Subject: Servo motor with its drive built in

Hello,

We build small electric motors and sell them from a catalogue to makers of labelling, packing and handling machines. Many of these customers have no room for a control cabinet. We want to offer them an integrated servo motor: motor, encoder, mains supply, inverter and positioning controller in one body. We plan 3,000 a year.

It has to give 750 W: 2.38 N m continuously at 3000 rpm, and 6.8 N m for short peaks. Belts and couplings load the shaft with 180 N sideways at the middle of its free length and 110 N along it, either way. A position must be resolved to 0.1 degree.

Customers have 115 or 230 V single-phase mains, and a separate control supply of 18 to 30 V. Their safety relay cuts the mains; the shaft must then no longer be driven, but the position must be kept. The machines are hosed down lightly, so we need IP55, in air up to 40 °C.

It replaces motors with an 80 mm square flange, a 70 mm pilot, four 5.5 mm holes on a 90 mm circle, and a shaft end of 19 x 40 mm with a 6 x 6 x 30 key. Control cables end in M12 A-coded connectors, two with 5 poles and two with 8. We will sell several control interfaces, so a customer must be able to change that part with the motor still on the machine.

Behind the flange face there are 200 mm. The body may be 95 mm wide, and may reach 50 mm below the shaft's axis and 110 mm above it, cables and mating plugs not counted. One person lifts it into place at arm's length: 3.5 kg at most.

Our casting tools can have one side slide each. Final assembly is done by hand at benches, with a one-tonne arbor press.

Regards

---

**Where the electronics go**

The flange, the shaft end and the space behind them are given. The motor needs only part of the 200 mm, so the first question is where to put a mains supply, an inverter and a controller.

One way is a long box on top of the motor. The bus capacitors would then lie on the stator, and cooling pins, plugs and cable gland would all compete for the same upper face. I put the electronics behind the motor instead, with the heat sink as the rear wall. The connectors and the gland keep the top, and the pins get the whole rear.

The boards need a housing 84 wide and 120 high. Centred on the shaft it would hang 60 mm below the axis, and 50 are allowed. I shift it up, to 42 below and 78 above. That leaves a step above the motor, and the mains terminal box fits there.

**Torque from a 79 mm square**

A rated 2.38 N m at 3000 rpm is 748 W, so no gearing is needed. I take a permanent-magnet motor with ten poles. With one slot per pole and phase it would need 30 slots; on a 44.4 mm bore that leaves 4.6 mm for each tooth and slot together, and a 3 mm slot mouth for the winder's needle would take most of that. Twelve teeth with one coil each solve this, and their insulators stand only 7.5 mm out of the core.

The active stack is 32 mm long, of 0.5 mm electrical steel. The magnets are 3 mm thick and bring the rotor to 43 mm, or 43.4 over the glass tape that holds them. That leaves 0.5 mm of air all round. The magnets lie in two rows, 3 degrees apart, against cogging.

I estimate 0.59 N m per ampere, still to be tested. Rated torque then takes 4.0 A. Each coil has 105 turns of 0.5 mm wire, about 1.2 ohm hot, and a phase of two series pairs in parallel has the same. The copper loss is 3 x 4² x 1.2 = 58 W. The stack is the motor's outer wall, so this heat goes straight to the air and into the flange.

The corners of the motor are notched for the mounting screws. Around each hole there is 5 mm of radius, enough for an M5 head of 8.5.

**Shaft and bearings**

The 19 mm shaft end leads to a 20 mm journal and a 6004 bearing in front; a 6202 sits behind, 56.5 mm away between centres. The journal begins level with the flange face, and the seal sits 2 mm behind it. With the seal in the pilot the journal would reach 5 mm ahead of the face, and a 19 mm hub would go on only 35 mm deep. The pilot is hollowed to clear hubs up to 60 mm wide. Behind its 8.5 mm plate the flange has a 5 mm neck, notched like the motor, so the mounting screws stay short.

The 180 N act 36 mm ahead of the front bearing, which therefore carries 180 x 92.5 / 56.5 = 295 N, and the rear one 115 N.

The rear bearing locates the rotor. A wave washer pushes on the front one with 195 N as drawn, and by estimate with 125 N at the least, so a pull of 110 N should not lift the rotor off its stop, and the encoder disc keeps its gap. The price is load on the 6202: 195 + 110 = 305 N in thrust, an equivalent load of 0.56 x 115 + 1.55 x 305 = 537 N. With a 7.65 kN rating that gives about 16,000 hours at 3000 rpm.

Flange, winding frame, stack and rear shield centre on each other by three 74 mm spigots with 0.03 of play. That play alone can put the two bearing seats 0.045 off one axis, against 0.5 of air gap. Four M4 x 70 tie bolts clamp the lot.

**115 volts and 325 volts**

At 3000 rpm the motor alone generates 0.59 / 3 x 314 x √3 = 107 V between lines. Plain rectified 115 V gives a bus of 163 V, and so at most 115 V between lines, which leaves too little for peak torque. So I use six capacitors of 560 µF and 200 V as three series pairs. A wire link on the terminals makes them a voltage doubler, and the bus stands at 325 V on either mains. The pairs give 840 µF.

On 115 V the supply draws about 12 A (880 W / 115 V / 0.62), hence the T16A fuse.

Braking energy goes into a 68 ohm resistor in the terminal box. After a stop the gate drivers lose their release, which comes from the mains, and the controller empties the bus into the resistor, with the shaft at rest in 68 x 0.00084 x ln(325 / 60) = 0.10 s. The 24 V side keeps the encoder alive.

The encoder is a bought optical kit with 2000 lines, or 8000 counts a turn.

**Heat out, water out**

Six transistors lie on two raised seats of the heat sink and lose about 30 W by estimate. The sink has 113 pins, 17 mm long, about 0.04 m² with the plate. Still air at 10 W/m²K would carry 0.4 W/K, so the sink would run 75 K above the room. I sink a potted 40 mm fan into the middle of the pins, where it adds no length.

The housing's sides have eleven ribs each, 5 mm high. They add about 0.016 m² to the 0.018 m² of the plain sides, and run along the draw, so they need no slide.

The joints around the electronics have 1.5 mm closed-cell foam, squeezed to 1 mm by metal stops. At the housing's front and rear the stops are bare and also pass the earth on; lid and interface plate are earthed through their screws' countersinks. The motor's joints have flange sealant, and a lip seal runs on the shaft.

The control interface is a round plate in the housing's top, with its four connectors and its own board. Two screws hold it. Guide posts find the socket below before the pins do, and a tongue lets the board in only one way round.

**Castings with one slide**

At 3,000 a year die casting pays for flange, frame, shield, housing, heat sink, terminal box and lid. They weigh roughly 1.0 kg in A380 aluminium. Zinc casts finer but is 2.4 times as dense, and the motor would pass 4 kg.

The housing is cast over a core drawn to the rear, with 1.1 degrees of draft, and its one slide forms the interface recess. The terminal box spends its slide on the rear face and window. Bearing seats, spigots and earthing faces are machined, and holes are drilled in jigs.

Laminations are stamped, and the tooth insulators moulded in PBT. The shaft is C45, turned and ground. The interface plate is laser-cut. Gaskets, pads and insulating sheets are cut on steel-rule dies.

**Putting it together**

Both bearings go on while the rotor is still outside the motor, each pressed by its inner ring, so no force passes through the balls. With 0.01 of interference the rear one takes about 2.0 kN, well inside a one-tonne press. The rotor goes into the stator together with the shield, with no press; the fitter has to hold it against the magnets' pull. That can crush fingers, so a jig holds the shaft by the threads in both its ends and lets it down by a screw.

The housing is screwed on from inside, then the supply board goes in. The drive board is already on the heat sink. Its leads lie in loops, so the sink draws back 60 mm before anything is unplugged. The control interface goes in last. For service it comes out first, because it plugs into the drive board and would hold the sink.

**Against the brief**

The model that follows doesn't have the relay for 115 V yet, and that holds up its release. The rotor's jig must be there before the first motor is put together.

- Torque, 2.38 and 6.8 N m at 3000 rpm: to be tested; the currents are estimates.
- Shaft loads: met sideways, as 180 N x 36 mm puts 8 MPa on the 20 mm journal, or 25 with a notch factor of 3, and C45 endures over 200. The bearings' 16,000 hours hold for the preload as drawn; the brief names no life, so the buyer must say if that is enough. Against the 110 N pull the preload has only 15 N to spare at its lowest, and with the shaft pointing down the rotor's own weight takes about 6 N of that: to be tested.
- Resolution: met, 360 / 8000 = 0.045 degree.
- 115 and 230 V: missed, because the link isn't safe. Left in on 230 V it would put 650 V on pairs made for 400 V and burst them, so a relay that closes only on 115 V must replace it. Its place on the supply board, how it tells the two mains apart and what keeps it open when 230 V dips have to be worked out. If 115 V sags to 90 V, the current comes close to the 16 A that fuse, choke and terminals are rated for; rated output there is to be tested.
- Control supply of 18 to 30 V: to be tested at both ends.
- Stop with the position kept: to be tested.
- IP55: to be tested.
- 40 °C: missed at the upper end of my estimate, and the weakest point. I estimate 90 to 105 °C for the air inside at rated output, with 105 °C capacitors that heat themselves further. That leaves out the ribs on the housing's sides, which use the 5 mm that the width leaves on each; their effect has to be worked out and tested before release. If it is too small, the capacitors need thermal pads to the housing's walls.
- Flange and connectors: met, 80 mm square with a 70 mm pilot and four 5.5 mm holes on 90 mm; two M12 with 5 poles and two with 8, A-coded.
- Shaft end: met. It is 19 mm thick over all the 40 mm ahead of the flange face, with a 6 x 6 x 30 key.
- Interface changed on the machine: met, two screws from above.
- Length: met, 179 mm of 200 at the pin tips.
- Width: met, 94 mm of 95 over the ribs.
- Below and above the axis: met, 42 mm of 50, and 94 mm of 110 at the gland's cap.
- Mass: met, about 3.1 kg of 3.5.
- One slide, one-tonne press: met. Housing and terminal box use one slide each, the other castings none; a bearing at its tightest fit takes under 5 kN of the press's 9.8.

Three more limits stay open. The resistor takes only 9 W in the mean, so frequent braking needs an outside one on the terminals; how often the machines brake is still to be asked. At the 380 V where braking starts, each 200 V capacitor sees 190 V, but only if a pair shares evenly. The spread has to be worked out, and capacitors for a higher voltage fitted if one would pass 200 V. And if the 24 V is missing, the bus needs over two minutes to drain, so the lid must stay shut for three, and a label on it says so. The same goes for the interface plate, whose label isn't in the model yet and must be added.

design.py (build123d, millimetres) builds the pieces and their assembly, and ends with product, the parts list, where each made piece names the folder of its shop programs. Its other words: bodies: what moves as one, the first standing still; joins: how the copies of a body hold; joints: a tree, each at 0 in the pose drawn; cables: drawn only; order: each copy with the way it comes from, and how far; show: about six seconds of the product at work; stands: false if it is held, hung or bolted down; mounted: what a wall, door or bench holds; in_place: wound, tied or threaded where it sits; yearly: how many are made in a year; spec: the ratings, loads, sizes and flows of such a product; drives: what moves each axis; tools: tool points with their payload. Part 1 of 3:

FILE: design.py
"""Integrated AC servo motor, 750 W: motor, encoder, mains supply, inverter and controller in one body."""
import functools
import math

from build123d import *


def polar(radius, angle):
    return radius * math.cos(math.radians(angle)), radius * math.sin(math.radians(angle))


def slope(angle):
    return math.tan(math.radians(angle))


# Pieces along the shaft are drawn with z toward the shaft's end, y up and x across. Each _Z is measured from the flange face.
AXIS_HEIGHT = 42
GASKET_T, GASKET_GAP, GASKET_W = 1.5, 1, 3  # closed-cell EPDM foam, squeezed by a third down to metal stops
BOARD_T, ROOT_R = 1.6, 0.8
PITCH = {2: 0.4, 2.5: 0.45, 3: 0.5, 4: 0.7, 5: 0.8, 16: 1.5}
CLEAR = {2: 2.4, 2.5: 2.9, 3: 3.4, 4: 4.5}
CSK_D = 5.7  # takes the head of an ISO 10642 M2.5

FLANGE_W, FLANGE_T, FLANGE_R, FLANGE_DRAFT, FLANGE_NECK = 80, 8.5, 6, 1.5, 5  # the neck behind the plate has the motor's section
PILOT_D, PILOT_H, PILOT_RIM, DISH_FLOOR = 70, 3, 3, -2  # the dish lies behind the flange face and clears a hub on the shaft
MOUNT_CIRCLE, MOUNT_D = 90, 5.5
MOUNT_HOLES = [polar(MOUNT_CIRCLE / 2, 45 + 90 * k) for k in range(4)]
TIE_CIRCLE, TIE_ANGLE = 84, 58
TIE_HOLES = [polar(TIE_CIRCLE / 2, TIE_ANGLE + 90 * k) for k in range(4)]
DOWEL_AT, DOWEL_D, DOWEL_L, DOWEL_Z, DOWEL_GRIP = polar(TIE_CIRCLE / 2, 270 - TIE_ANGLE), 4, 24, -6, 0.02
SPIGOT_D, SPIGOT_PLAY, ROOM_D = 74, 0.03, 71  # spigots centre flange, frame, stack and shield on each other
SPIGOT_R, SPIGOT_CHAMFER, PILOT_CHAMFER = (SPIGOT_D - SPIGOT_PLAY) / 2, 0.3, 0.4
FLANGE_SPIGOT_H, FLANGE_WEB, FLANGE_RIBS, FLANGE_RIB_H, HUB_D, HUB_L = 2, 6.5, 6, 4, 46, 21.5
WAVE_OD, WAVE_ID, WAVE_T, WAVE_H, WAVE_Z, WAVE_PRESS = 41.6, 35, 0.5, 2, -8, 0.2
WAVE_RISE, WAVE_START, WAVE_CROSSING = 0.55, 40, 30  # two nested turns keep the rotor on its rear stop against the rated pull on the shaft
SEAL_D, SEAL_W, SEAL_GRIP, LIP_D, LIP_T = 30, 5, 0.2, 27.5, 0.8  # the seal goes in from outside, down to a lip
SEAL_Z = WAVE_Z + LIP_T
FRONT_BEARING, REAR_BEARING = (20, 42, 12), (15, 35, 11)  # 6004 and 6202: bore, outside, width
FRONT_BEARING_Z, REAR_BEARING_Z = WAVE_Z - WAVE_H, -67  # their front faces
SEAT_PLAY, JOURNAL_GRIP = 0.02, 0.01  # bores H7, journals k5

# The motor's section: a square, notched at the corners for the mounting screws
BODY_W, NOTCH_AT, NOTCH_R, BODY_EDGE_R = 79, 26.8, 5, 1
FRAME_Z, FRAME_L, BODY_DRAFT, STACK_SPIGOT_H = -FLANGE_T - FLANGE_NECK, 9.5, 1, 1.3

# Stator: twelve teeth with one coil each
SHEET, SHEETS, END_SHEETS, TEETH = 0.5, 64, 3, 12  # both stacks are made up to their length, by a sheet more or less
CORE_L = SHEET * SHEETS
CORE_Z = FRAME_Z - FRAME_L - END_SHEETS * SHEET
BORE_D, TOOTH_W, SHOE_AT, YOKE_AT, SLOT_MOUTH, SLOT_R = 44.4, 6, 23.4, 34.4, 3, 0.3
LINER_T, LINER_PLAY, LINER_CUFF = 0.25, 0.02, 1
BOBBIN_PLAY, BOBBIN_WALL, BOBBIN_CROWN, BOBBIN_PEG, BOBBIN_INNER, BOBBIN_OUTER = 0.1, 0.9, 2, 3, (10.6, 5), (15, 7.5)  # cheeks: width, height
NEEDLE_LANE, COIL_END_AT, COIL_END_D = 1.4, (4, 30.5), 0.8  # the winder's needle runs between neighbouring coils
COIL_BOARD_OD, COIL_BOARD_ID, COIL_BOARD_Z = 70, 47, CORE_Z - CORE_L - BOBBIN_OUTER[1] - BOARD_T
PHASE_PADS = [polar(31, 90 + 15 * k) for k in (1, 0, -1)]

# Rotor: ten poles in two staggered rows
ROTOR_D, ROTOR_SEAT_D, ROTOR_PLAY, POLES, STAGGER = 37, 25, 0.06, 10, 3
MAGNET_T, MAGNET_EDGE_T, MAGNET_ARC, MAGNET_L, MAGNET_GLUE, WRAP_T = 3, 2.7, 33, 15.9, 0.02, 0.2
POLE_RIB, POLE_RIB_R = (0.8, 0.6), 0.2  # width and height of the ribs between the magnets; half the stack is turned over, which staggers them
TAB_W, TAB_AT, TABWAY_W, TABWAY_AT = 3.1, 11.4, 3.2, 11.2
PLATE_D, PLATE_T, PLATE_SEAT_D, PLATE_GRIP = ROTOR_D + 2 * MAGNET_T, 2, 23, 0.04
PLATE_HUB_D, PLATE_RIM_T = 29, 1.2  # the rim stands back from the bearing's outer ring

SHAFT_D, SHAFT_L, SHAFT_SHOULDER_Z, SHAFT_CHAMFER, CENTRE_THREAD, CENTRE_DEPTH = 19, 40, 0, 0.8, 5, 12.5
KEY_W, KEY_L, KEY_DEPTH, KEY_Z, KEY_GRIP = 6, 30, 3.5, 21.5, 0.02  # keyway P9
STUB_D, STUB_Z, STUB_END_Z, STUB_DEPTH = 8, -81, -92, 7.5
STUB_FLAT, STUB_FLAT_L = 3.3, 10  # drives the encoder's disc
PLATE_SEAT_END_Z = CORE_Z - CORE_L - PLATE_T - 0.5
CLIP_Z = REAR_BEARING_Z - REAR_BEARING[2]
SHAFT_GROOVE, BORE_GROOVE = (14.3, 1.1), (37, 1.6)  # DIN 471 and DIN 472: diameter, width
SHAFT_STEPS = [  # diameter, from, to
    (SHAFT_D, SHAFT_L, SHAFT_SHOULDER_Z),
    (FRONT_BEARING[0] + JOURNAL_GRIP, SHAFT_SHOULDER_Z, FRONT_BEARING_Z - FRONT_BEARING[2]),
    (PLATE_SEAT_D, FRONT_BEARING_Z - FRONT_BEARING[2], CORE_Z),
    (ROTOR_SEAT_D, CORE_Z, CORE_Z - CORE_L),  # each balancing plate stops on one of its shoulders
    (PLATE_SEAT_D, CORE_Z - CORE_L, PLATE_SEAT_END_Z),
    (SHAFT_D, PLATE_SEAT_END_Z, REAR_BEARING_Z),
    (REAR_BEARING[0] + JOURNAL_GRIP, REAR_BEARING_Z, STUB_Z),
    (STUB_D - SEAT_PLAY, STUB_Z, STUB_END_Z),
]
STEP_CHAMFER, TABWAY_END_Z = 0.3, CORE_Z - CORE_L - TABWAY_W / 2

# Rear shield
SHIELD_Z, SHIELD_L, SHIELD_WALL = CORE_Z - CORE_L - END_SHEETS * SHEET, 22, 3.5
SHIELD_HUB_D, SHIELD_LIP_D, SHIELD_LIP_T, NOSE_D, NOSE_H = 42, 31, 1.5, 50, 3.5
NOSE_R, EAR_CORE, EAR_HOLES = (NOSE_D - 0.06) / 2, (5, 17), [polar(TIE_CIRCLE / 2, 90 * k - TIE_ANGLE) for k in range(3)]
SHIELD_DOWEL_IN, SHIELD_DOWEL_DEPTH = 10, 12  # a second dowel clocks the shield, and the encoder on it, to the stack
TIE_POCKET_R, TIE_POCKET_H, SHIELD_BOSS_D, SHIELD_BOSS_H = 4.3, 4.8, 8, 6.5
HOUSING_HOLES = [polar(29, 45 + 90 * k) for k in range(4)]
LEAD_WINDOW, LEAD_WINDOW_Y, LEAD_WINDOW_R = (18, 9.2), 29.8, (1.5, 4)  # the phase leads pass with their plug on
MOTOR_END_Z = SHIELD_Z - SHIELD_L

# Encoder kit
ENCODER_Z, ENCODER_D, ENCODER_L, ENCODER_LUG_T = MOTOR_END_Z - NOSE_H, 36, 19, 2.5
ENCODER_HOLES, ENCODER_PILOT_H = [(-21.5, 0), (21.5, 0)], 1.5  # its pilot sits in the bore of the rear bearing
ENCODER_BOARD_DROP, ENCODER_SOCKET, ENCODER_SOCKET_Y = 11.5, (12, 5, 7), 15

# Electronics housing
HOUSING_W, HOUSING_H, HOUSING_R, HOUSING_DRAFT = 84, 120, 3, 1.1
HOUSING_Y = HOUSING_H / 2 - AXIS_HEIGHT  # its middle, above the axis
HOUSING_TOP = HOUSING_H - AXIS_HEIGHT
SINK_Z = -158
HOUSING_Z = MOTOR_END_Z - GASKET_GAP
HOUSING_L = HOUSING_Z - SINK_Z - GASKET_GAP
WALL, FRONT_WALL, TOP_WALL, HOUSING_EDGE_R = 3, 2.5, 5.5, 2
SIDE_RIB_H, SIDE_RIB_T, SIDE_RIB_PITCH, SIDE_RIBS = 5, 4.4, 10, 11  # cooling ribs on each side, thickest at the rear
CORNER_IN, CORNER_BOSS_R, CORNER_THREAD = 4.4, 4.8, 8.5
CORNER_HOLES = [(sx * (HOUSING_W / 2 - CORNER_IN), HOUSING_Y + sy * (HOUSING_H / 2 - CORNER_IN)) for sx in (-1, 1) for sy in (-1, 1)]
TOP_RIB = (8, 6)  # takes the module's screws
PEG_AT, PEG_D, PEG_H, PEG_HOLE = (0, 70.5), 3.1, 4.5, (3.2, 4.5)  # a peg of the heat sink in that rib sets the module's socket under the opening
WALL_LINER, WALL_LINER_T, WALL_LINER_Y, WALL_LINER_Z = (48, 44), 0.25, -7, -112  # insulates the bus capacitors from the walls
MOTOR_LAND_D, BOX_LAND, BOX_WINDOW, BOX_WINDOW_Y = 65.6, (45.8, 21), (33.6, 17), 53.3
BOX_HOLES = [(-20.5, 50), (20.5, 50)]
SUPPLY_Z, SUPPLY_BOSS_D = -90 - BOARD_T, 7
SUPPLY_HOLES = [(-24, -32.5), (24, -32.5), (-32, 43), (32, 59.5)]
BRIDGE_AT, BRIDGE_BODY, BRIDGE_PAD = (26.2, 36), (18.5, 22, 3.6), (14, 18)

# Interface module, flush in the housing's top
MODULE_Z, MODULE_D, MODULE_T, MODULE_PLAY = -119, 66, 2.66, 0.4
MODULE_OPENING, MODULE_OPENING_R, MODULE_BOARD, MODULE_BOARD_DROP = (46.6, 46.6), 9, 44, 9
MODULE_KEY_W, MODULE_KEY_AT, MODULE_KEY_PLAY = 5, 19.3, 0.8  # a tongue in the opening lets the notched board pass one way only
MODULE_STOP_R, MODULE_STOP_D = 29, 5  # the plate bears on four stops, two of which take its screws; their countersinks earth it
MODULE_HOLES = [(-MODULE_STOP_R, 0), (MODULE_STOP_R, 0)]
M12_PITCH, M12_THREAD, M12_HEX, M12_HEX_T, M12_TAIL, M12_NUT = 26, 14, 18, 1.6, 7.5, (17, 2.5)
M12_HOLE_D = M12_THREAD + 0.2
M12_PLUGS = [(sx * M12_PITCH / 2, -M12_PITCH / 2) for sx in (-1, 1)]
M12_SOCKETS = [(sx * M12_PITCH / 2, M12_PITCH / 2) for sx in (-1, 1)]
M12_PLUG_PINS = [*(polar(2.5, 45 + 90 * k) for k in range(4)), (0, 0)]  # IEC 61076-2-101, A-coded
M12_SOCKET_PINS = [*(polar(2.75, 116 + 360 / 7 * k) for k in range(7)), (0, 0)]
LINK_X, LINK_ROWS, LINK_PITCH, LINK_L = -19.5, 8, 2, 22  # the module's plug
LINK_PINS = [(LINK_X + (k % 2 - 0.5) * LINK_PITCH, (k // 2 - (LINK_ROWS - 1) / 2) * LINK_PITCH) for k in range(2 * LINK_ROWS)]
GUIDE_D, GUIDE_LEAD, GUIDE_HOLE_D, GUIDE_FUNNEL_D = 2.2, 3.8, 2.5, 4.8  # two posts find the socket ahead of the pins
GUIDES = [(LINK_X, -10.5), (LINK_X, 10.5)]
LINK_NETS = ["+24V", "+24V", "GND", "GND", "RX", "TX", "DE", "GND", "IN1", "IN2", "IN3", "IN4", "OUT1", "OUT2", "AIN1", "AIN2"]

# Heat sink
SINK_T, LENGTH, PIN_TIP, PIN_DRAFT, PIN_GRID, PIN_COUNT = 4, 179, (3.6, 4), 1.2, (7.7, 9.5), (11, 13)
PIN_L = LENGTH + SINK_Z - SINK_T
FAN_W, FAN_T, FAN_PITCH, FAN_Y, FAN_POST_H, GUARD_T = 40, 10, 32, HOUSING_Y - PIN_GRID[1], 4.3, 0.8
FAN_HOLES = [(sx * FAN_PITCH / 2, FAN_Y + sy * FAN_PITCH / 2) for sx in (-1, 1) for sy in (-1, 1)]
GROMMET_AT, GROMMET_D, FAN_LEAD_D = (0, FAN_Y + 3 * PIN_GRID[1]), 8, 2.2  # the fan's plug passes through the hole
SEAT_X, SEAT_SIZE, SEAT_H, PAD_T = 30, (17, 44), 4, 0.3  # the transistors' seats
IGBT_X, IGBT_ROWS, IGBT_TAB_T = 34.5, (15.5, 0, -15.5), 2.7
IGBT_HOLES = [(sx * IGBT_X, y) for sx in (-1, 1) for y in IGBT_ROWS]
DRIVE_Z, DRIVE_BOSS_D, COLLAR_PAD_D = -148, 7, 6.4
DRIVE_HOLES = [(-32.5, 61), (32.5, 61), (-33, 37), (-13.5, -32.5), (13.5, -32.5)]
SENSOR_AT, SENSOR_POST_D, SENSOR_PAD_W = (22, 44), 8, 5  # a post brings the sink's heat to the drive board's thermistor
SENSOR_POST_H = DRIVE_Z - SINK_Z - GASKET_T

# Terminal box and lid: drawn upright, x along the shaft from the box's rear face, z from the motor's top
BOX_L, BOX_W, BOX_TOP_L, BOX_TOP_W, BOX_H, BOX_R, BOX_FOOT, BOX_WALL = 57, 52, 54.7, 50.6, 27, 2.5, (2.4, 0.7, 3.2), 2.5
LID_T, LID_EDGE_R, LID_BOSS, LID_SCREW_IN, POST_R, LID_COLLAR_D = 3.5, 1.2, (20, 2.5), 4.2, 4, 4.6
LID_HOLES = [(x, sy * (BOX_TOP_W / 2 - LID_SCREW_IN)) for x in (LID_SCREW_IN, BOX_TOP_L - LID_SCREW_IN) for sy in (-1, 1)]
ENTRY_THREAD, GLAND_X, BLANK_X, MAINS_D = 16, 16, 38.5, 6.8
WARNING_LABEL, WARNING_LABEL_Y = (36, 9, 0.2), 18
EARTH_AT, EARTH_H = (44.5, -10.5), 11
RESISTOR_AT, RESISTOR_PAD_H, RESISTOR_FEET = (32, 9), 7.5, [(-9.15, 9.9), (9.15, -9.9)]  # feet of the 25 W case size
RESISTOR_BODY, RESISTOR_FOOT = (27, 14, 14.5), (5.4, 2)  # the foot's width and thickness
RESISTOR_HOLES = [(RESISTOR_AT[0] + x, RESISTOR_AT[1] + y) for x, y in RESISTOR_FEET]
DUMP_PLUG_AT = (27, -13)

# Boards: outlines, and the large parts with their leads (x, y in the part) and places
SUPPLY_BOARD, SUPPLY_Y, SUPPLY_OPENING_D, SUPPLY_KEYHOLE = (73.6, 100.4), 13.4, 37.6, (14, 34)
DRIVE_BOARD, DRIVE_Y, DRIVE_CORNER, DRIVER_SLOT = (75, 103), 14, 8, 7.5
LEAD_L, LEAD_PLAY = 3, 0.3


def on_top(x, y, turn=0):
    return Pos(x, y, BOARD_T) * Rot(0, 0, turn)


def under(x, y, turn=0):
    return Pos(x, y, 0) * Rot(0, 0, turn) * Rot(0, 180, 0)


def row(count, pitch, y=0):
    return [((k - (count - 1) / 2) * pitch, y) for k in range(count)]


LEADS = {  # diameter, places
    "bus capacitor": (0.8, row(2, 7.5)),
    "film capacitor": (0.8, row(2, 15)),
    "snubber": (0.6, row(2, 10)),
    "disc": (0.8, row(2, 7.5)),
    "choke": (1, [(x, y) for x in (-5, 5, 0) for y in (5, -5)]),
    "bridge": (1, [(-12.7, y) for y, _ in row(4, 5.08)]),
    "terminals": (1, row(6, 5, -3.5)),
    "power plug": (1.1, row(3, 5.08)),
    "link plug": (1.1, row(4, 5.08)),
    "igbt": (0.9, [(16.7, -2.54), (20.7, 0), (16.7, 2.54)]),
    "encoder plug": (0.5, row(8, 2)),
    "fan plug": (0.5, row(2, 2)),
    "module socket": (0.5, [(y, LINK_X - x - 1.5) for x, y in LINK_PINS]),  # the upper row's leads pass behind the lower row's
}
SUPPLY_PARTS = {
    "bus capacitor": [*(under(sx * x, y, 90) for sx in (-1, 1) for x, y in ((28, 2), (26.5, -18))), *(under(sx * 9.4, -27.4, -90 * sx) for sx in (1, -1))],
    "disc": [under(-24, 58), under(20.5, 53.5), under(-27, 50)],  # varistor; inrush limiter, which runs hot and stands apart; Y capacitor
    "choke": [under(-23, 29)],
    "bridge": [on_top(*BRIDGE_AT)],
    "terminals": [on_top(0, BOX_WINDOW_Y)],
    "link plug": [under(25.5, 17.5)],
}
IGBT_DROP = DRIVE_Z - SINK_Z - SEAT_H - PAD_T
MODULE_SOCKET_Y, MODULE_SOCKET_H = 45, 8
BARRIER_W, BARRIER_L, BARRIER_T, BARRIER_VENT = 42, 34, 1, (22, 3)  # the shelf between the module and the bus side
DRIVE_PARTS = {
    "igbt": [Pos(x, y, -IGBT_DROP) * Rot(0, 0, 180 * (x > 0)) for x, y in IGBT_HOLES],
    "power plug": [on_top(-27.5, 23.8)],
    "link plug": [on_top(0, -7, 180)],
    "film capacitor": [on_top(0, -26.5)],
    "snubber": [on_top(-28.5, -28, -35)],
    "encoder plug": [on_top(-34, 49, 90)],
    "fan plug": [on_top(-11, 60, 180)],
    "module socket": [on_top(0, MODULE_SOCKET_Y)],
}

UP = (Align.CENTER, Align.CENTER, Align.MIN)
DOWN = (Align.CENTER, Align.CENTER, Align.MAX)


def leads_at(kind, place):
    """Where a part's leads pass through its board."""
    return [tuple((place * Pos(x, y)).position)[:2] for x, y in LEADS[kind][1]]


def turned(*points):
    """A ring or disc about z from its half section: (radius, z), or (radius, z, corner radius)."""
    with BuildPart() as ring:
        with BuildSketch(Plane.XZ) as section:
            with BuildLine():
                Polyline(*[p[:2] for p in points], close=True)
            make_face()
            for r, z, *corner in points:
                if corner:
                    fillet(section.vertices().sort_by_distance((r, z, 0))[0], corner[0])
        revolve(axis=Axis.Z)
    return ring.part


def drill_depth(size, depth):
    """The tap drill runs a pitch and a half past the thread."""
    return depth + 1.5 * PITCH[size]


def tapped(size, depth):
    """A blind thread below z = 0, with the tap drill's hole and point."""
    core, deep = (size - PITCH[size]) / 2, drill_depth(size, depth)
    return turned((0, 0), (size / 2, 0), (size / 2, -depth), (core, -depth), (core, -deep), (0, -deep - core * slope(31)))


def drilled(d, depth):
    """A blind hole below z = 0, with the drill's point."""
    return turned((0, 0), (d / 2, 0), (d / 2, -depth), (0, -depth - d / 2 * slope(31)))


def motor_section():
    with BuildSketch() as section:
        Rectangle(BODY_W, BODY_W)
        with GridLocations(BODY_W, BODY_W, 2, 2):
            RectangleRounded(BODY_W - 2 * NOTCH_AT, BODY_W - 2 * NOTCH_AT, NOTCH_R, mode=Mode.SUBTRACT)
        fillet(section.vertices().filter_by(lambda v: max(abs(v.X), abs(v.Y)) > BODY_W / 2 - 0.1), BODY_EDGE_R)
    return section.sketch


# ---------------------------------------------------------------- motor

def flange_body():
    """The flange without its drilled holes and bores."""
    with BuildPart() as flange:
        with BuildSketch():
            RectangleRounded(FLANGE_W, FLANGE_W, FLANGE_R)
        extrude(amount=-FLANGE_T, taper=FLANGE_DRAFT)
        with BuildSketch(Plane.XY.offset(-FLANGE_T)):  # the neck leaves room for the mounting screws' heads
            add(motor_section())
        extrude(amount=-FLANGE_NECK, taper=BODY_DRAFT)
        r, spigot, tip, c = PILOT_D / 2, SPIGOT_R, FRAME_Z - FLANGE_SPIGOT_H, SPIGOT_CHAMFER
        add(turned((0, PILOT_H), (r - PILOT_CHAMFER, PILOT_H), (r, PILOT_H - PILOT_CHAMFER), (r, -1), (spigot, -1), (spigot, tip + c), (spigot - c, tip), (HUB_D / 2, tip), (HUB_D / 2, -HUB_L), (0, -HUB_L)))
        add(turned((0, PILOT_H), (r - PILOT_RIM, PILOT_H), (r - PILOT_RIM - 1, DISH_FLOOR, 1), (0, DISH_FLOOR)), mode=Mode.SUBTRACT)  # the dish in the pilot
        add(turned((HUB_D / 2, -HUB_L), (HUB_D / 2 + 0.4, -FLANGE_WEB, 1.2), (ROOM_D / 2 - 0.4, -FLANGE_WEB, 1.2), (ROOM_D / 2, tip), (ROOM_D / 2, -HUB_L)), mode=Mode.SUBTRACT)
        add(turned((HUB_D / 2 - 1, -HUB_L), (HUB_D / 2, -HUB_L), (HUB_D / 2 + 0.4, -FLANGE_WEB), (HUB_D / 2 - 1, -FLANGE_WEB)))
        with BuildSketch(Plane.XY.offset(-FLANGE_WEB + 0.5)):
            with PolarLocations((HUB_D + ROOM_D) / 4, FLANGE_RIBS):
                Rectangle((ROOM_D - HUB_D) / 2 + 1.5, 2.8)
        extrude(amount=-FLANGE_RIB_H - 0.5, taper=3)
    return flange.part


FLANGE_BORE = [  # from the rear: radius, z
    ((FRONT_BEARING[1] + SEAT_PLAY) / 2 + 0.5, -HUB_L), ((FRONT_BEARING[1] + SEAT_PLAY) / 2, -HUB_L + 0.5), ((FRONT_BEARING[1] + SEAT_PLAY) / 2, WAVE_Z),
    (LIP_D / 2, WAVE_Z),
]
SEAL_BORE = [(SEAL_D / 2 + 0.4, DISH_FLOOR), (SEAL_D / 2, DISH_FLOOR - 0.8), (SEAL_D / 2, SEAL_Z), (LIP_D / 2, SEAL_Z)]  # from the front


def make_flange():
    with BuildPart() as flange:
        add(flange_body())
        add(turned((0, -HUB_L), *FLANGE_BORE, *SEAL_BORE[::-1], (0, DISH_FLOOR)), mode=Mode.SUBTRACT)
        with Locations(*MOUNT_HOLES):
            Hole(MOUNT_D / 2)
        with Locations(*TIE_HOLES):
            Hole(4 / 2)
        with Locations(DOWEL_AT):
            Hole((DOWEL_D - DOWEL_GRIP) / 2)
    return flange.part


def frame_body():
    """The ring round the front coil ends, without its recess and holes."""
    with BuildPart() as frame:
        extrude(Pos(0, 0, -FRAME_L) * motor_section(), amount=FRAME_L, taper=BODY_DRAFT)
        spigot, tip, c = SPIGOT_R, -FRAME_L - STACK_SPIGOT_H, SPIGOT_CHAMFER
        add(turned((0, -FRAME_L), (spigot, -FRAME_L), (spigot, tip + c), (spigot - c, tip), (0, tip)))
        add(turned((0, 0), (ROOM_D / 2 + 0.5, 0), (ROOM_D / 2, tip), (0, tip)), mode=Mode.SUBTRACT)
    return frame.part


FRAME_RECESS = [(SPIGOT_D / 2 + 0.3, 0), (SPIGOT_D / 2, -0.3), (SPIGOT_D / 2, -FLANGE_SPIGOT_H - 0.4)]
DOWEL_HOLE_D = DOWEL_D + 0.1


def make_winding_frame():
    with BuildPart() as frame:
        add(frame_body())
        add(turned((0, 0), *FRAME_RECESS, (0, FRAME_RECESS[-1][1])), mode=Mode.SUBTRACT)
        with Locations(*TIE_HOLES):
            Hole(CLEAR[4] / 2)
        with Locations(DOWEL_AT):
            Hole(DOWEL_HOLE_D / 2)
    return frame.part


def sheet_outline():
    with BuildSketch() as sheet:
        add(motor_section())
        with Locations(*TIE_HOLES):
            Circle(CLEAR[4] / 2, mode=Mode.SUBTRACT)
        with Locations(DOWEL_AT):
            Circle(DOWEL_HOLE_D / 2, mode=Mode.SUBTRACT)
    return sheet.sketch


def beside(along, across):
    """A point of the slot that lies along +x, measured along and across the tooth next to it."""
    return tuple(Vector(along, -across).rotate(Axis.Z, 180 / TEETH))[:2]


def slot_corners():
    """The slot that lies along +x, as (x, y, corner radius); its mouth runs into the bore."""
    half = 180 / TEETH
    shoe = SHOE_AT * slope(half) - SLOT_MOUTH / 2 / math.cos(math.radians(half))
    side = [(BORE_D / 2 - 1, SLOT_MOUTH / 2, 0), (*beside(SHOE_AT, shoe), SLOT_R), (*beside(SHOE_AT, TOOTH_W / 2), SLOT_R), (*beside(YOKE_AT, TOOTH_W / 2), SLOT_R)]
    return [*((x, -y, r) for x, y, r in side), (YOKE_AT / math.cos(math.radians(half)), 0, 0), *side[::-1]]


def make_stator_lamination():
    with BuildSketch() as slot:
        Polygon(*[c[:2] for c in slot_corners()], align=None)
        fillet([slot.vertices().sort_by_distance((x, y, 0))[0] for x, y, r in slot_corners() if r], SLOT_R)
    with BuildPart() as sheet:
        with BuildSketch():
            add(sheet_outline())
            Circle(BORE_D / 2, mode=Mode.SUBTRACT)
            with PolarLocations(0, TEETH, start_angle=180 / TEETH):
                add(slot.sketch, mode=Mode.SUBTRACT)
        extrude(amount=SHEET)
    return sheet.part


def make_end_lamination():
    with BuildPart() as sheet:
        with BuildSketch():
            add(sheet_outline())
            Circle(SPIGOT_D / 2, mode=Mode.SUBTRACT)
        extrude(amount=SHEET)
    return sheet.part


BOBBIN_Y = (SHOE_AT + LINER_T + BOBBIN_PLAY, YOKE_AT - LINER_T - BOBBIN_PLAY)
COIL_Y = (BOBBIN_Y[0] + BOBBIN_WALL + LINER_PLAY, BOBBIN_Y[1] - BOBBIN_WALL - LINER_PLAY)


def make_slot_liner():
    """Lines the slot along +x, with the middle of the stack at z = 0; cuffs on the flanks overlap the tooth insulators."""
    corners, flank = [c[:2] for c in slot_corners()[1:-1]], TOOTH_W / 2 + LINER_PLAY
    with BuildSketch() as outside:
        Polygon(*corners, align=None)
        offset(amount=-LINER_PLAY)
        fillet(outside.vertices(), SLOT_R + 0.1)
    with BuildPart() as liner:
        with BuildSketch():
            add(outside.sketch)
            offset(amount=-LINER_T, mode=Mode.SUBTRACT)
            Rectangle(2 * COIL_Y[0], SLOT_MOUTH + 0.8, mode=Mode.SUBTRACT)
        extrude(amount=CORE_L / 2, both=True)
        with BuildSketch():
            Polygon(beside(COIL_Y[0], flank + LINER_T), beside(COIL_Y[1], flank + LINER_T), beside(COIL_Y[1], flank), beside(COIL_Y[0], flank), align=None)
            mirror(about=Plane.XZ)
        extrude(amount=CORE_L / 2 + LINER_CUFF, both=True)
    return liner.part


def make_tooth_insulator():
    """Caps one end of a tooth, which points along -y; the stack's end face is z = 0."""
    (y0, y1), clear = BOBBIN_Y, TOOTH_W / 2 + LINER_T + BOBBIN_PLAY
    with BuildPart() as bobbin:
        for y, (width, height) in ((y0 + BOBBIN_WALL / 2, BOBBIN_INNER), (y1 - BOBBIN_WALL / 2, BOBBIN_OUTER)):
            with BuildSketch():
                with Locations((0, y)):
                    Rectangle(width, BOBBIN_WALL)
            extrude(amount=height, taper=0.55)
            with BuildSketch():  # pegs that reach into the slots
                with Locations((0, y)):
                    Rectangle(width, BOBBIN_WALL)
                    Rectangle(2 * clear, 2 * BOBBIN_WALL, mode=Mode.SUBTRACT)
            extrude(amount=-BOBBIN_PEG, taper=0.6)
        with BuildSketch(Plane.XZ.offset(-y0 - BOBBIN_WALL / 2)) as crown:
            Rectangle(TOOTH_W, BOBBIN_CROWN, align=(Align.CENTER, Align.MIN))
            fillet(crown.vertices().group_by(Axis.Y)[-1], BOBBIN_CROWN - LINER_CUFF)
        extrude(amount=-(y1 - y0 - BOBBIN_WALL))
    return bobbin.part


def make_coil():
    """Wound round the tooth along y, with the middle of the stack at z = 0; its two ends stand to the rear."""
    wide, long, corner = TOOTH_W / 2 + LINER_T + 2 * LINER_PLAY, CORE_L / 2 + BOBBIN_CROWN + LINER_PLAY, BOBBIN_CROWN - LINER_CUFF
    with BuildPart() as coil:
        for y in COIL_Y:
            build = y * slope(180 / TEETH) - NEEDLE_LANE / 2 - wide
            with BuildSketch(Plane.XZ.offset(-y)):
                RectangleRounded(2 * (wide + build), 2 * (long + build), corner + build)
        loft()
        fillet(coil.faces().sort_by(Axis.Y)[-1].edges(), 1)
        with BuildSketch(Plane.XZ):
            RectangleRounded(2 * wide, 2 * long, corner)
        extrude(amount=-YOKE_AT, mode=Mode.SUBTRACT)
        with Locations(*[(sx * COIL_END_AT[0], COIL_END_AT[1], -long - 1) for sx in (-1, 1)]):
            Cylinder(COIL_END_D / 2, BOBBIN_OUTER[1] - BOBBIN_CROWN + BOARD_T, align=DOWN)
    return coil.part


COIL_ENDS = [[tuple(Vector(sx * COIL_END_AT[0], COIL_END_AT[1]).rotate(Axis.Z, 360 / TEETH * k))[:2] for sx in (-1, 1)] for k in range(TEETH)]
PHASE_HOLE_D = 1.3


def coil_board_outline():
    with BuildSketch() as outline:
        Circle(COIL_BOARD_OD / 2)
        Circle(COIL_BOARD_ID / 2, mode=Mode.SUBTRACT)
    return outline.sketch


def make_coil_board():
    with BuildPart() as board:
        extrude(coil_board_outline(), amount=BOARD_T)
        with Locations(*[end for ends in COIL_ENDS for end in ends]):
            Hole((COIL_END_D + LEAD_PLAY) / 2)
        with Locations(*PHASE_PADS):
            Hole(PHASE_HOLE_D / 2)
    return board.part


SHIELD_FLOOR, SHIELD_HUB_Z = SHIELD_WALL - SHIELD_L, REAR_BEARING_Z - SHIELD_Z + SHIELD_LIP_T


def lead_window(longer=0):
    with BuildSketch() as window:
        with Locations((0, LEAD_WINDOW_Y - longer / 2)):
            Rectangle(LEAD_WINDOW[0], LEAD_WINDOW[1] + longer)
        for corners, radius in zip(window.vertices().group_by(Axis.Y), LEAD_WINDOW_R):
            fillet([window.vertices().sort_by_distance(corner)[0] for corner in corners], radius)
    return window.sketch


def shield_body():
    """The rear shield without its drilled holes and bore."""
    with BuildPart() as shield:
        extrude(motor_section(), amount=-SHIELD_L, taper=BODY_DRAFT)
        spigot, nose, end, c = SPIGOT_R, NOSE_R, -SHIELD_L - NOSE_H, SPIGOT_CHAMFER
        add(turned((0, STACK_SPIGOT_H), (spigot - c, STACK_SPIGOT_H), (spigot, STACK_SPIGOT_H - c), (spigot, -1), (nose, -1), (nose, end + PILOT_CHAMFER), (nose - PILOT_CHAMFER, end), (0, end)))
        add(turned((0, STACK_SPIGOT_H), (ROOM_D / 2, STACK_SPIGOT_H), (ROOM_D / 2 - 0.6, SHIELD_FLOOR, 1), (SHIELD_HUB_D / 2 + 0.4, SHIELD_FLOOR, 1), (SHIELD_HUB_D / 2, SHIELD_HUB_Z), (0, SHIELD_HUB_Z)), mode=Mode.SUBTRACT)
        with BuildSketch(Plane.XY.offset(SHIELD_FLOOR - 0.5)):  # bosses, tied to hub and wall
            with PolarLocations(math.hypot(*HOUSING_HOLES[0]), 4, start_angle=45):
                Circle(SHIELD_BOSS_D / 2 + 0.3)
                Rectangle(16, 3.2)
        extrude(amount=SHIELD_BOSS_H + 0.5, taper=2)
        with BuildSketch(Plane.XY.offset(SHIELD_FLOOR - 0.5)):
            with Locations(*ENCODER_HOLES):
                Circle(3.2)
        extrude(amount=4.5, taper=3)
        x, y = TIE_HOLES[0]
        with BuildSketch(Plane.XY.offset(TIE_POCKET_H - SHIELD_L)):  # open pockets for the tie bolts' heads
            with PolarLocations(0, 4):
                with Locations((x - TIE_POCKET_R, y - TIE_POCKET_R)):
                    RectangleRounded(20, 20, TIE_POCKET_R, align=(Align.MIN, Align.MIN))
        extrude(amount=-TIE_POCKET_H - 1, taper=-2, mode=Mode.SUBTRACT)
        with BuildSketch():  # the ears without a tie bolt are cored out, one of them to be reamed for the dowel
            with Locations(*EAR_HOLES):
                Circle(EAR_CORE[0] / 2)
            with Locations(DOWEL_AT):
                Circle(DOWEL_D / 2 - 0.2)
        extrude(amount=-EAR_CORE[1], taper=2, mode=Mode.SUBTRACT)
        with BuildSketch(Plane.XY.offset(-SHIELD_L)):
            add(lead_window())
        extrude(amount=SHIELD_WALL + 1.5, taper=-1.5, mode=Mode.SUBTRACT)
    return shield.part


SHIELD_BORE = [  # from the rear: radius, z
    ((REAR_BEARING[1] + SEAT_PLAY) / 2 + 0.5, -SHIELD_L - NOSE_H), ((REAR_BEARING[1] + SEAT_PLAY) / 2, -SHIELD_L - NOSE_H + 0.5), ((REAR_BEARING[1] + SEAT_PLAY) / 2, SHIELD_HUB_Z - SHIELD_LIP_T),
    (SHIELD_LIP_D / 2, SHIELD_HUB_Z - SHIELD_LIP_T), (SHIELD_LIP_D / 2, SHIELD_HUB_Z),
]
ENCODER_THREAD = 6.5


def make_rear_shield():
    with BuildPart() as shield:
        add(shield_body())
        add(turned((0, SHIELD_BORE[0][1]), *SHIELD_BORE, (0, SHIELD_HUB_Z)), mode=Mode.SUBTRACT)
        with Locations((0, 0, CLIP_Z - SHIELD_Z)):
            Cylinder(BORE_GROOVE[0] / 2, BORE_GROOVE[1], align=DOWN, mode=Mode.SUBTRACT)
        with Locations(*TIE_HOLES):
            Hole(CLEAR[4] / 2)
        with Locations(*HOUSING_HOLES):
            Hole(4 / 2)
        add(Pos(*DOWEL_AT) * drilled(DOWEL_D - DOWEL_GRIP, SHIELD_DOWEL_DEPTH), mode=Mode.SUBTRACT)
        hole = tapped(2.5, ENCODER_THREAD)
        with Locations(*[Location((x, y, -SHIELD_L - NOSE_H), (180, 0, 0)) for x, y in ENCODER_HOLES]):
            add(hole, mode=Mode.SUBTRACT)
    return shield.part


def shaft_profile(steps=SHAFT_STEPS, stock=0):
    """(radius, z) from the drive end to the stub; each step is chamfered at the end that a part is pushed over."""
    points = []
    for k, (d, front, rear) in enumerate(steps):
        c, r = (SHAFT_CHAMFER if k == 0 else STEP_CHAMFER) + stock, d / 2
        if front >= CORE_Z:
            points += [(r - c, front), (r, front - c), (r, rear)]
        else:
            points += [(r, front), (r, rear + c), (r - c, rear)]
    return points


def make_shaft():
    with BuildPart() as shaft:
        add(turned((0, SHAFT_L), *shaft_profile(), (0, STUB_END_Z)))
        add(turned((SHAFT_GROOVE[0] / 2, CLIP_Z), (10, CLIP_Z), (10, CLIP_Z - SHAFT_GROOVE[1]), (SHAFT_GROOVE[0] / 2, CLIP_Z - SHAFT_GROOVE[1])), mode=Mode.SUBTRACT)
        with BuildSketch(Plane((0, SHAFT_D / 2 - KEY_DEPTH, KEY_Z), (0, 0, 1), (0, 1, 0))):
            SlotOverall(KEY_L, KEY_W - KEY_GRIP)
        extrude(amount=KEY_W, mode=Mode.SUBTRACT)
        with BuildSketch(Plane((0, TABWAY_AT, TABWAY_END_Z), (0, 0, 1), (0, 1, 0))):  # for the laminations' tabs, open to the front
            SlotOverall(CORE_L + 10, TABWAY_W, align=(Align.MIN, Align.CENTER))
        extrude(amount=KEY_W, mode=Mode.SUBTRACT)
        with Locations((0, STUB_FLAT, STUB_END_Z)):
            Box(STUB_D, STUB_D, STUB_FLAT_L, align=(Align.CENTER, Align.MIN, Align.MIN), mode=Mode.SUBTRACT)
        add(Pos(0, 0, SHAFT_L) * tapped(CENTRE_THREAD, CENTRE_DEPTH), mode=Mode.SUBTRACT)
        add(Pos(0, 0, STUB_END_Z) * Rot(180, 0, 0) * tapped(3, STUB_DEPTH), mode=Mode.SUBTRACT)
    return shaft.part


def make_rotor_lamination():
    with BuildPart() as sheet:
        with BuildSketch() as outline:
            Circle(ROTOR_D / 2)
            with PolarLocations(ROTOR_D / 2, POLES, start_angle=(360 / POLES + STAGGER) / 2):
                Rectangle(2 * POLE_RIB[1], POLE_RIB[0])
            fillet(outline.vertices(), POLE_RIB_R)
            Circle((ROTOR_SEAT_D + ROTOR_PLAY) / 2, mode=Mode.SUBTRACT)
            with Locations((0, TAB_AT)):
                RectangleRounded(TAB_W, 4, SLOT_R, align=(Align.CENTER, Align.MIN))
        extrude(amount=SHEET)
    return sheet.part


def make_balancing_plate():
    """z = 0 is the face toward the stack."""
    bore, hub, rim = (PLATE_SEAT_D - PLATE_GRIP) / 2, PLATE_HUB_D / 2, PLATE_D / 2
    return turned((bore + STEP_CHAMFER, 0), (rim, 0), (rim, PLATE_RIM_T), (hub, PLATE_RIM_T), (hub, PLATE_T), (bore, PLATE_T), (bore, STEP_CHAMFER))


def make_magnet():
    inner, edge, outer = ROTOR_D / 2 + MAGNET_GLUE, ROTOR_D / 2 + MAGNET_EDGE_T, ROTOR_D / 2 + MAGNET_T
    with BuildPart() as magnet:
        with BuildSketch():
            with BuildLine():  # the edges are thinned against cogging
                ThreePointArc(polar(inner, -MAGNET_ARC / 2), (inner, 0), polar(inner, MAGNET_ARC / 2))
                Line(polar(inner, MAGNET_ARC / 2), polar(edge, MAGNET_ARC / 2))
                ThreePointArc(polar(edge, MAGNET_ARC / 2), (outer, 0), polar(edge, -MAGNET_ARC / 2))
                Line(polar(edge, -MAGNET_ARC / 2), polar(inner, -MAGNET_ARC / 2))
            make_face()
        extrude(amount=MAGNET_L)
    return magnet.part


def make_magnet_wrap():
    r, end = PLATE_D / 2, CORE_L + PLATE_T / 2
    return turned((r, -PLATE_T / 2), (r + WRAP_T, -PLATE_T / 2), (r + WRAP_T, end), (r, end))


# ---------------------------------------------------------------- housing, heat sink, terminal box, module

MODULE_FLOOR = HOUSING_TOP - MODULE_T - GASKET_GAP
MODULE_PLANE = Plane((0, MODULE_FLOOR, MODULE_Z - HOUSING_Z), (0, 0, 1), (0, 1, 0))
MODULE_SHAFT = 10  # the opening runs this deep, through wall and rib
SUPPLY_BOSS_Z = SUPPLY_Z + BOARD_T - HOUSING_Z
MODULE_THREAD, BOARD_THREAD = 6.1, 5.5


def housing_room():
    """The inside, drafted from the rear rim to the front wall."""
    rim = Plane.XY.offset(-HOUSING_L)
    with BuildPart() as room:
        with BuildSketch(rim) as section:
            with Locations((0, HOUSING_Y - (TOP_WALL - WALL) / 2)):
                Rectangle(HOUSING_W - 2 * WALL, HOUSING_H - WALL - TOP_WALL)
            with Locations(*CORNER_HOLES):
                Circle(CORNER_BOSS_R, mode=Mode.SUBTRACT)
            with Locations((0, HOUSING_TOP - TOP_WALL)):
                RectangleRounded(TOP_RIB[0], 2 * TOP_RIB[1], 2, mode=Mode.SUBTRACT)
            fillet(section.vertices().filter_by(lambda v: abs(v.X) > HOUSING_W / 4 or v.Y > HOUSING_TOP - TOP_WALL - 0.1), 2.5)
        extrude(amount=HOUSING_L - FRONT_WALL)
        draft(room.faces().filter_by(Plane.XY, reverse=True), rim, HOUSING_DRAFT)
        fillet(room.faces().sort_by(Axis.Z)[-1].edges(), ROOT_R)
    return room.part


def housing_windows():
    """Through the front wall: one for the terminals, and one for the phase leads that opens into the bore."""
    with BuildPart() as windows:
        with BuildSketch(Plane.XY.offset(GASKET_GAP + 0.5)):
            with Locations((0, BOX_WINDOW_Y)):
                RectangleRounded(*BOX_WINDOW, 1.5)
            add(lead_window(longer=5))
        extrude(amount=-FRONT_WALL - GASKET_GAP - 1, taper=-3)
    return windows.part


def module_recess(height=5):
    """The room of the module's plate, less its stops, and the opening under it."""
    with BuildPart() as recess:
        with BuildSketch(MODULE_PLANE):
            Circle((MODULE_D + MODULE_PLAY) / 2)
        extrude(amount=height, taper=-3)
        with BuildSketch(MODULE_PLANE):
            with PolarLocations(MODULE_STOP_R, 4):
                Circle(MODULE_STOP_D / 2)
        extrude(amount=GASKET_GAP, taper=3, mode=Mode.SUBTRACT)
        with BuildSketch(MODULE_PLANE):
            RectangleRounded(*MODULE_OPENING, MODULE_OPENING_R)
            with Locations((0, MODULE_KEY_AT)):
                RectangleRounded(MODULE_KEY_W, 10, 1.5, align=(Align.CENTER, Align.MIN), mode=Mode.SUBTRACT)
        extrude(amount=-MODULE_SHAFT, taper=2)
    return recess.part


def housing_body():
    """The housing without its drilled holes and bore; z = 0 is its front face."""
    with BuildPart() as housing:
        with BuildSketch(Plane.XY.offset(-HOUSING_L)):
            with Locations((0, HOUSING_Y)):
                RectangleRounded(HOUSING_W, HOUSING_H, HOUSING_R + 1)
        extrude(amount=HOUSING_L, taper=HOUSING_DRAFT)
        fillet(housing.faces().sort_by(Axis.Z)[-1].edges(), HOUSING_EDGE_R)
        with BuildSketch(Plane.XY.offset(-HOUSING_L)):  # bars right across, of which the room leaves the ribs on the sides
            with Locations((0, HOUSING_Y)):
                with GridLocations(1, SIDE_RIB_PITCH, 1, SIDE_RIBS):
                    Rectangle(HOUSING_W + 2 * SIDE_RIB_H, SIDE_RIB_T)
        extrude(amount=HOUSING_L - 2 * HOUSING_EDGE_R, taper=HOUSING_DRAFT)
        add(housing_room(), mode=Mode.SUBTRACT)
        extrude(housing_lands(), amount=GASKET_GAP)
        with BuildSketch(Plane.XY.offset(-FRONT_WALL + 0.5)):  # bosses for the supply board, run into the nearest wall
            for x, y in SUPPLY_HOLES:
                with Locations((x, y)):
                    Circle(SUPPLY_BOSS_D / 2 + 0.3)
                with Locations((x, y - 4) if y < 0 else (x + math.copysign(4, x), y)):
                    Rectangle(*((3, 6) if y < 0 else (6, 3)))
        extrude(amount=SUPPLY_BOSS_Z + FRONT_WALL - 0.5, taper=2.5)
        with BuildSketch(Plane.XY.offset(-FRONT_WALL + 0.5)):  # the rectifier's seat
            with Locations(BRIDGE_AT):
                RectangleRounded(BRIDGE_PAD[0] + 1, BRIDGE_PAD[1] + 1, 1.5)
        extrude(amount=SUPPLY_BOSS_Z + BRIDGE_BODY[2] + GASKET_GAP + FRONT_WALL - 0.5, taper=5)
        add(housing_windows(), mode=Mode.SUBTRACT)
        add(module_recess(), mode=Mode.SUBTRACT)
    return housing.part


def housing_lands():
    """Raised lands inside the front gasket, where motor and terminal box bear with their machined, bare faces and pass the earth on."""
    with BuildSketch() as lands:
        Circle(MOTOR_LAND_D / 2)
        with Locations((0, BOX_WINDOW_Y)):
            RectangleRounded(*BOX_LAND, 2)
    return lands.sketch


def make_housing():
    m4, m3, m25 = tapped(4, CORNER_THREAD), tapped(3, BOARD_THREAD), tapped(2.5, MODULE_THREAD)
    with BuildPart() as housing:
        add(housing_body())
        add(turned((0, GASKET_GAP), (NOSE_D / 2 + PILOT_CHAMFER, GASKET_GAP), (NOSE_D / 2, GASKET_GAP - PILOT_CHAMFER), (NOSE_D / 2, -FRONT_WALL), (0, -FRONT_WALL)), mode=Mode.SUBTRACT)
        for size, holes in ((4, HOUSING_HOLES), (3, BOX_HOLES)):
            with Locations(*[(x, y, GASKET_GAP) for x, y in holes]):
                Hole(CLEAR[size] / 2, FRONT_WALL + GASKET_GAP)
        with Locations(*[Location((x, y, -HOUSING_L), (180, 0, 0)) for x, y in CORNER_HOLES]):
            add(m4, mode=Mode.SUBTRACT)
        add(Location((*PEG_AT, -HOUSING_L), (180, 0, 0)) * drilled(*PEG_HOLE), mode=Mode.SUBTRACT)
        with Locations(*[Location((x, y, SUPPLY_BOSS_Z), (180, 0, 0)) for x, y in SUPPLY_HOLES]):
            add(m3, mode=Mode.SUBTRACT)
        with Locations(*[MODULE_PLANE.location * Pos(x, y, GASKET_GAP) for x, y in MODULE_HOLES]):
            add(m25, mode=Mode.SUBTRACT)
    return housing.part


def sink_pins():
    """The grid of pins, less its corners and the room of the fan and its lead."""
    across, up = PIN_COUNT[0] // 2, PIN_COUNT[1] // 2
    places = [(i * PIN_GRID[0], HOUSING_Y + j * PIN_GRID[1]) for i in range(-across, across + 1) for j in range(-up, up + 1) if (abs(i), abs(j)) != (across, up)]
    return [(x, y) for x, y in places if max(abs(x), abs(y - FAN_Y)) > FAN_W / 2 and math.dist((x, y), GROMMET_AT) > GROMMET_D / 2]


def sink_body(stock=0):
    """The heat sink without its drilled holes, with stock on seats and collars if asked; z = 0 is its inner face."""
    root = 2 * (PIN_L + 0.5) * slope(PIN_DRAFT)
    with BuildPart() as pin:
        with BuildSketch(Plane.XY.offset(-SINK_T + 0.5)):
            Rectangle(PIN_TIP[0] + root, PIN_TIP[1] + root)
        extrude(amount=-PIN_L - 0.5, taper=PIN_DRAFT)
    with BuildPart() as sink:
        with BuildSketch():
            with Locations((0, HOUSING_Y)):
                RectangleRounded(HOUSING_W, HOUSING_H, HOUSING_R + 1)
        extrude(amount=-SINK_T, taper=2)
        with Locations(*sink_pins()):
            add(pin.part)
        with BuildSketch(Plane.XY.offset(-SINK_T)):
            with Locations(*FAN_HOLES):
                Circle(3.3)
        extrude(amount=-FAN_POST_H, taper=3)
        with BuildSketch():
            with Locations((-SEAT_X, 0), (SEAT_X, 0)):
                RectangleRounded(*SEAT_SIZE, 1.5)
        extrude(amount=SEAT_H + stock, taper=3)
        with BuildSketch():
            with Locations(*DRIVE_HOLES):
                Circle(DRIVE_BOSS_D / 2 + 0.3)
        extrude(amount=DRIVE_Z - SINK_Z, taper=2.5)
        with BuildSketch():
            with Locations(SENSOR_AT):
                Circle(SENSOR_POST_D / 2)
        extrude(amount=SENSOR_POST_H, taper=2.5)
        add(Pos(*PEG_AT) * turned((0, 0), (PEG_D / 2, 0), (PEG_D / 2 - 0.1, PEG_H - 1), (PEG_D / 2 - 0.7, PEG_H), (0, PEG_H)))
        with BuildSketch():  # collars that limit the gasket's squeeze; their milled, bare tops earth the sink on the housing's rim
            with Locations(*CORNER_HOLES):
                Circle(COLLAR_PAD_D / 2)
        extrude(amount=GASKET_GAP + stock, taper=5)
    return sink.part


IGBT_THREAD, FAN_THREAD = 5.8, 5.8

def make_heat_sink():
    board, igbt, fan = tapped(3, BOARD_THREAD), tapped(3, IGBT_THREAD), tapped(3, FAN_THREAD)
    with BuildPart() as sink:
        add(sink_body())
        with Locations(*CORNER_HOLES):
            Hole(CLEAR[4] / 2)
        with Locations(GROMMET_AT):
            Hole(GROMMET_D / 2)
        with Locations(*[(x, y, DRIVE_Z - SINK_Z) for x, y in DRIVE_HOLES]):
            add(board, mode=Mode.SUBTRACT)
        with Locations(*[(x, y, SEAT_H) for x, y in IGBT_HOLES]):
            add(igbt, mode=Mode.SUBTRACT)
        with Locations(*[Location((x, y, -SINK_T - FAN_POST_H), (180, 0, 0)) for x, y in FAN_HOLES]):
            add(fan, mode=Mode.SUBTRACT)
    return sink.part


def box_outline(length, width, rear=0):
    """The terminal box seen from above: rounded in front, and square at its flat rear face."""
    with BuildSketch() as outline:
        with Locations((rear, 0)):
            Rectangle(length - rear, width, align=(Align.MIN, Align.CENTER))
        fillet(outline.vertices().group_by(Axis.X)[-1], BOX_R)
    return outline.sketch


BOX_WINDOW_Z = BOX_WINDOW_Y - BODY_W / 2
BOX_THREAD, LID_THREAD, EARTH_THREAD, RESISTOR_THREAD = 7.6, 6.5, 7.8, 4.7
BOX_ROOM_DRAFT = 1.5


def box_body():
    """The terminal box without its drilled holes."""
    ahead, aside, high = BOX_FOOT
    with BuildPart() as box:
        for z, flare in ((0, 1), (1, 0.9), (1.7, 0.3), (high, 0)):
            add(Pos(0, 0, z) * box_outline(BOX_L + ahead * flare, BOX_W + 2 * aside * flare).face())
        add(Pos(0, 0, BOX_H) * box_outline(BOX_TOP_L, BOX_TOP_W).face())
        loft(ruled=True)
        with BuildSketch(Plane.XY.offset(BOX_H)) as room:
            with Locations((BOX_TOP_L / 2, 0)):
                Rectangle(BOX_TOP_L - 2 * BOX_WALL, BOX_TOP_W - 2 * BOX_WALL)
            for x, y in LID_HOLES:  # corner posts; the rear ones also take the housing's screws
                with Locations((x + (-1 if x < BOX_TOP_L / 2 else 5), y + math.copysign(5, y))):
                    RectangleRounded(2 * POST_R + (4 if x < BOX_TOP_L / 2 else 10), 2 * POST_R + 10, POST_R, mode=Mode.SUBTRACT)
        extrude(amount=BOX_WALL - BOX_H, taper=BOX_ROOM_DRAFT, mode=Mode.SUBTRACT)
        fillet(box.faces().filter_by(Plane.XY).sort_by(Axis.Z)[1].edges(), ROOT_R)
        with BuildSketch(Plane.XY.offset(BOX_WALL - 0.5)):
            with Locations(EARTH_AT):  # a rib ties the earth screw's boss to the front wall
                Circle(4.8)
                Rectangle(BOX_TOP_L - EARTH_AT[0] - 1, 3, align=(Align.MIN, Align.CENTER))
        extrude(amount=EARTH_H - BOX_WALL + 0.5, taper=2)
        with BuildSketch(Plane.XY.offset(BOX_WALL - 0.5)):
            with Locations(RESISTOR_AT):
                Rectangle(RESISTOR_BODY[0], RESISTOR_BODY[1] - 2)
            for x, y in RESISTOR_HOLES:  # the outer foot's boss runs into the wall
                end = y + 2 * (y > RESISTOR_AT[1])
                with Locations((x, (end + RESISTOR_AT[1]) / 2)):
                    SlotCenterToCenter(abs(end - RESISTOR_AT[1]), RESISTOR_FOOT[0] + 0.6, rotation=90)
        extrude(amount=RESISTOR_PAD_H - BOX_WALL + 0.5, taper=2)
        with BuildSketch(Plane.YZ):
            with Locations((0, BOX_WINDOW_Z)):
                RectangleRounded(*BOX_WINDOW, 1.5)
        extrude(amount=BOX_WALL + 1.2, taper=3, mode=Mode.SUBTRACT)
    return box.part


def make_terminal_box():
    lid, rear, earth, foot = tapped(2.5, LID_THREAD), tapped(3, BOX_THREAD), tapped(4, EARTH_THREAD), tapped(2.5, RESISTOR_THREAD)
    with BuildPart() as box:
        add(box_body())
        with Locations(*[(x, y, BOX_H) for x, y in LID_HOLES]):
            add(lid, mode=Mode.SUBTRACT)
        with Locations(*[Location((0, x, y - BODY_W / 2), (0, -90, 0)) for x, y in BOX_HOLES]):
            add(rear, mode=Mode.SUBTRACT)
        with Locations((*EARTH_AT, EARTH_H)):
            add(earth, mode=Mode.SUBTRACT)
        with Locations(*[(x, y, RESISTOR_PAD_H) for x, y in RESISTOR_HOLES]):
            add(foot, mode=Mode.SUBTRACT)
    return box.part


def lid_body():
    """The lid without its holes; z = 0 is its underside."""
    with BuildPart() as lid:
        with BuildSketch():
            RectangleRounded(BOX_TOP_L, BOX_TOP_W, BOX_R, align=(Align.MIN, Align.CENTER))
        extrude(amount=LID_T, taper=3)
        fillet(lid.faces().sort_by(Axis.Z)[-1].edges(), LID_EDGE_R)
        with BuildSketch():
            with Locations((GLAND_X, 0), (BLANK_X, 0)):
                Circle(LID_BOSS[0] / 2)
        extrude(amount=-LID_BOSS[1], taper=3)
        fillet([wire.edge() for wire in lid.faces().filter_by(Plane.XY).sort_by(Axis.Z)[-2].inner_wires()], ROOT_R)
        with BuildSketch():  # collars that limit the gasket's squeeze; the screws' bare countersinks earth the lid
            with Locations(*LID_HOLES):
                Circle(LID_COLLAR_D / 2)
        extrude(amount=-GASKET_GAP, taper=3)
    return lid.part


def make_lid():
    with BuildPart() as lid:
        add(lid_body())
        with Locations((GLAND_X, 0), (BLANK_X, 0)):
            Hole(ENTRY_THREAD / 2)
        with Locations(*[(x, y, LID_T) for x, y in LID_HOLES]):
            CounterSinkHole(CLEAR[2.5] / 2, CSK_D / 2, counter_sink_angle=90)
    return lid.part


def module_plate_outline():
    with BuildSketch() as plate:
        Circle(MODULE_D / 2)
        with Locations(*M12_PLUGS, *M12_SOCKETS):
            Circle(M12_HOLE_D / 2, mode=Mode.SUBTRACT)
    return plate.sketch


def make_module_plate():
    with BuildPart() as plate:
        extrude(module_plate_outline(), amount=MODULE_T)
        with Locations(*[(x, y, MODULE_T) for x, y in MODULE_HOLES]):
            CounterSinkHole(CLEAR[2.5] / 2, CSK_D / 2, counter_sink_angle=90)
    return plate.part


# ---------------------------------------------------------------- pieces cut from sheet

def front_gasket_outline():
    land, room = MOTOR_LAND_D / 2 + 2.4, (BOX_LAND[0] + 0.4, BOX_LAND[1] + 0.4)
    with BuildSketch() as gasket:
        Circle(land + GASKET_W + 0.1)
        with Locations((0, BOX_WINDOW_Y - 3)):
            RectangleRounded(room[0] + 2 * GASKET_W + 0.2, room[1] + 2 * GASKET_W + 6.2, 3)
        Circle(land, mode=Mode.SUBTRACT)
        with Locations((0, BOX_WINDOW_Y)):
            RectangleRounded(*room, 2, mode=Mode.SUBTRACT)
    return gasket.sketch


def sink_gasket_edge(beyond=0):
    with BuildSketch() as edge:
        with Locations((0, HOUSING_Y)):
            Rectangle(HOUSING_W + 2 * beyond, HOUSING_H + 2 * beyond)
        for x, y in CORNER_HOLES:  # it passes inside the corner screws
            with Locations((x + math.copysign(5, x), y + math.copysign(5, y))):
                RectangleRounded(COLLAR_PAD_D + 10.2, COLLAR_PAD_D + 10.2, COLLAR_PAD_D / 2 + 0.1, mode=Mode.SUBTRACT)
    return edge.sketch


def sink_gasket_outline():
    with BuildSketch() as gasket:
        add(sink_gasket_edge())
        offset(amount=-GASKET_W - 0.1, mode=Mode.SUBTRACT)
    return gasket.sketch


def lid_gasket_outline():
    with BuildSketch() as gasket:
        Rectangle(BOX_TOP_L, BOX_TOP_W, align=(Align.MIN, Align.CENTER))
        for x, y in LID_HOLES:  # it passes inside the screws
            with Locations((x + math.copysign(5, x - BOX_TOP_L / 2), y + math.copysign(5, y))):
                RectangleRounded(LID_COLLAR_D + 10.2, LID_COLLAR_D + 10.2, LID_COLLAR_D / 2 + 0.1, mode=Mode.SUBTRACT)
        offset(amount=-GASKET_W - 0.1, mode=Mode.SUBTRACT)
    return gasket.sketch


def module_gasket_outline():
    with BuildSketch() as gasket:
        Circle(MODULE_D / 2)
        RectangleRounded(*MODULE_OPENING, MODULE_OPENING_R, mode=Mode.SUBTRACT)
        with PolarLocations(MODULE_STOP_R + 3, 4):  # it passes inside the stops
            SlotCenterToCenter(6, MODULE_STOP_D + 0.2, mode=Mode.SUBTRACT)
    return gasket.sketch


def thermal_pad_outline():
    with BuildSketch() as pad:
        RectangleRounded(*SEAT_SIZE, 1.5)
        with Locations(*[(IGBT_X - SEAT_X, y) for y in IGBT_ROWS]):  # open toward the edge
            SlotCenterPoint((3, 0), (0, 0), CLEAR[3], mode=Mode.SUBTRACT)
    return pad.sketch


def barrier_outline():
    with BuildSketch() as barrier:
        RectangleRounded(BARRIER_W, BARRIER_L, 1.5, align=(Align.CENTER, Align.MIN))
        with Locations((0, BARRIER_L / 2)):
            SlotOverall(*BARRIER_VENT, mode=Mode.SUBTRACT)
    return barrier.sketch


def wall_liner_outline():
    with BuildSketch() as liner:
        RectangleRounded(*WALL_LINER, 2)
    return liner.sketch
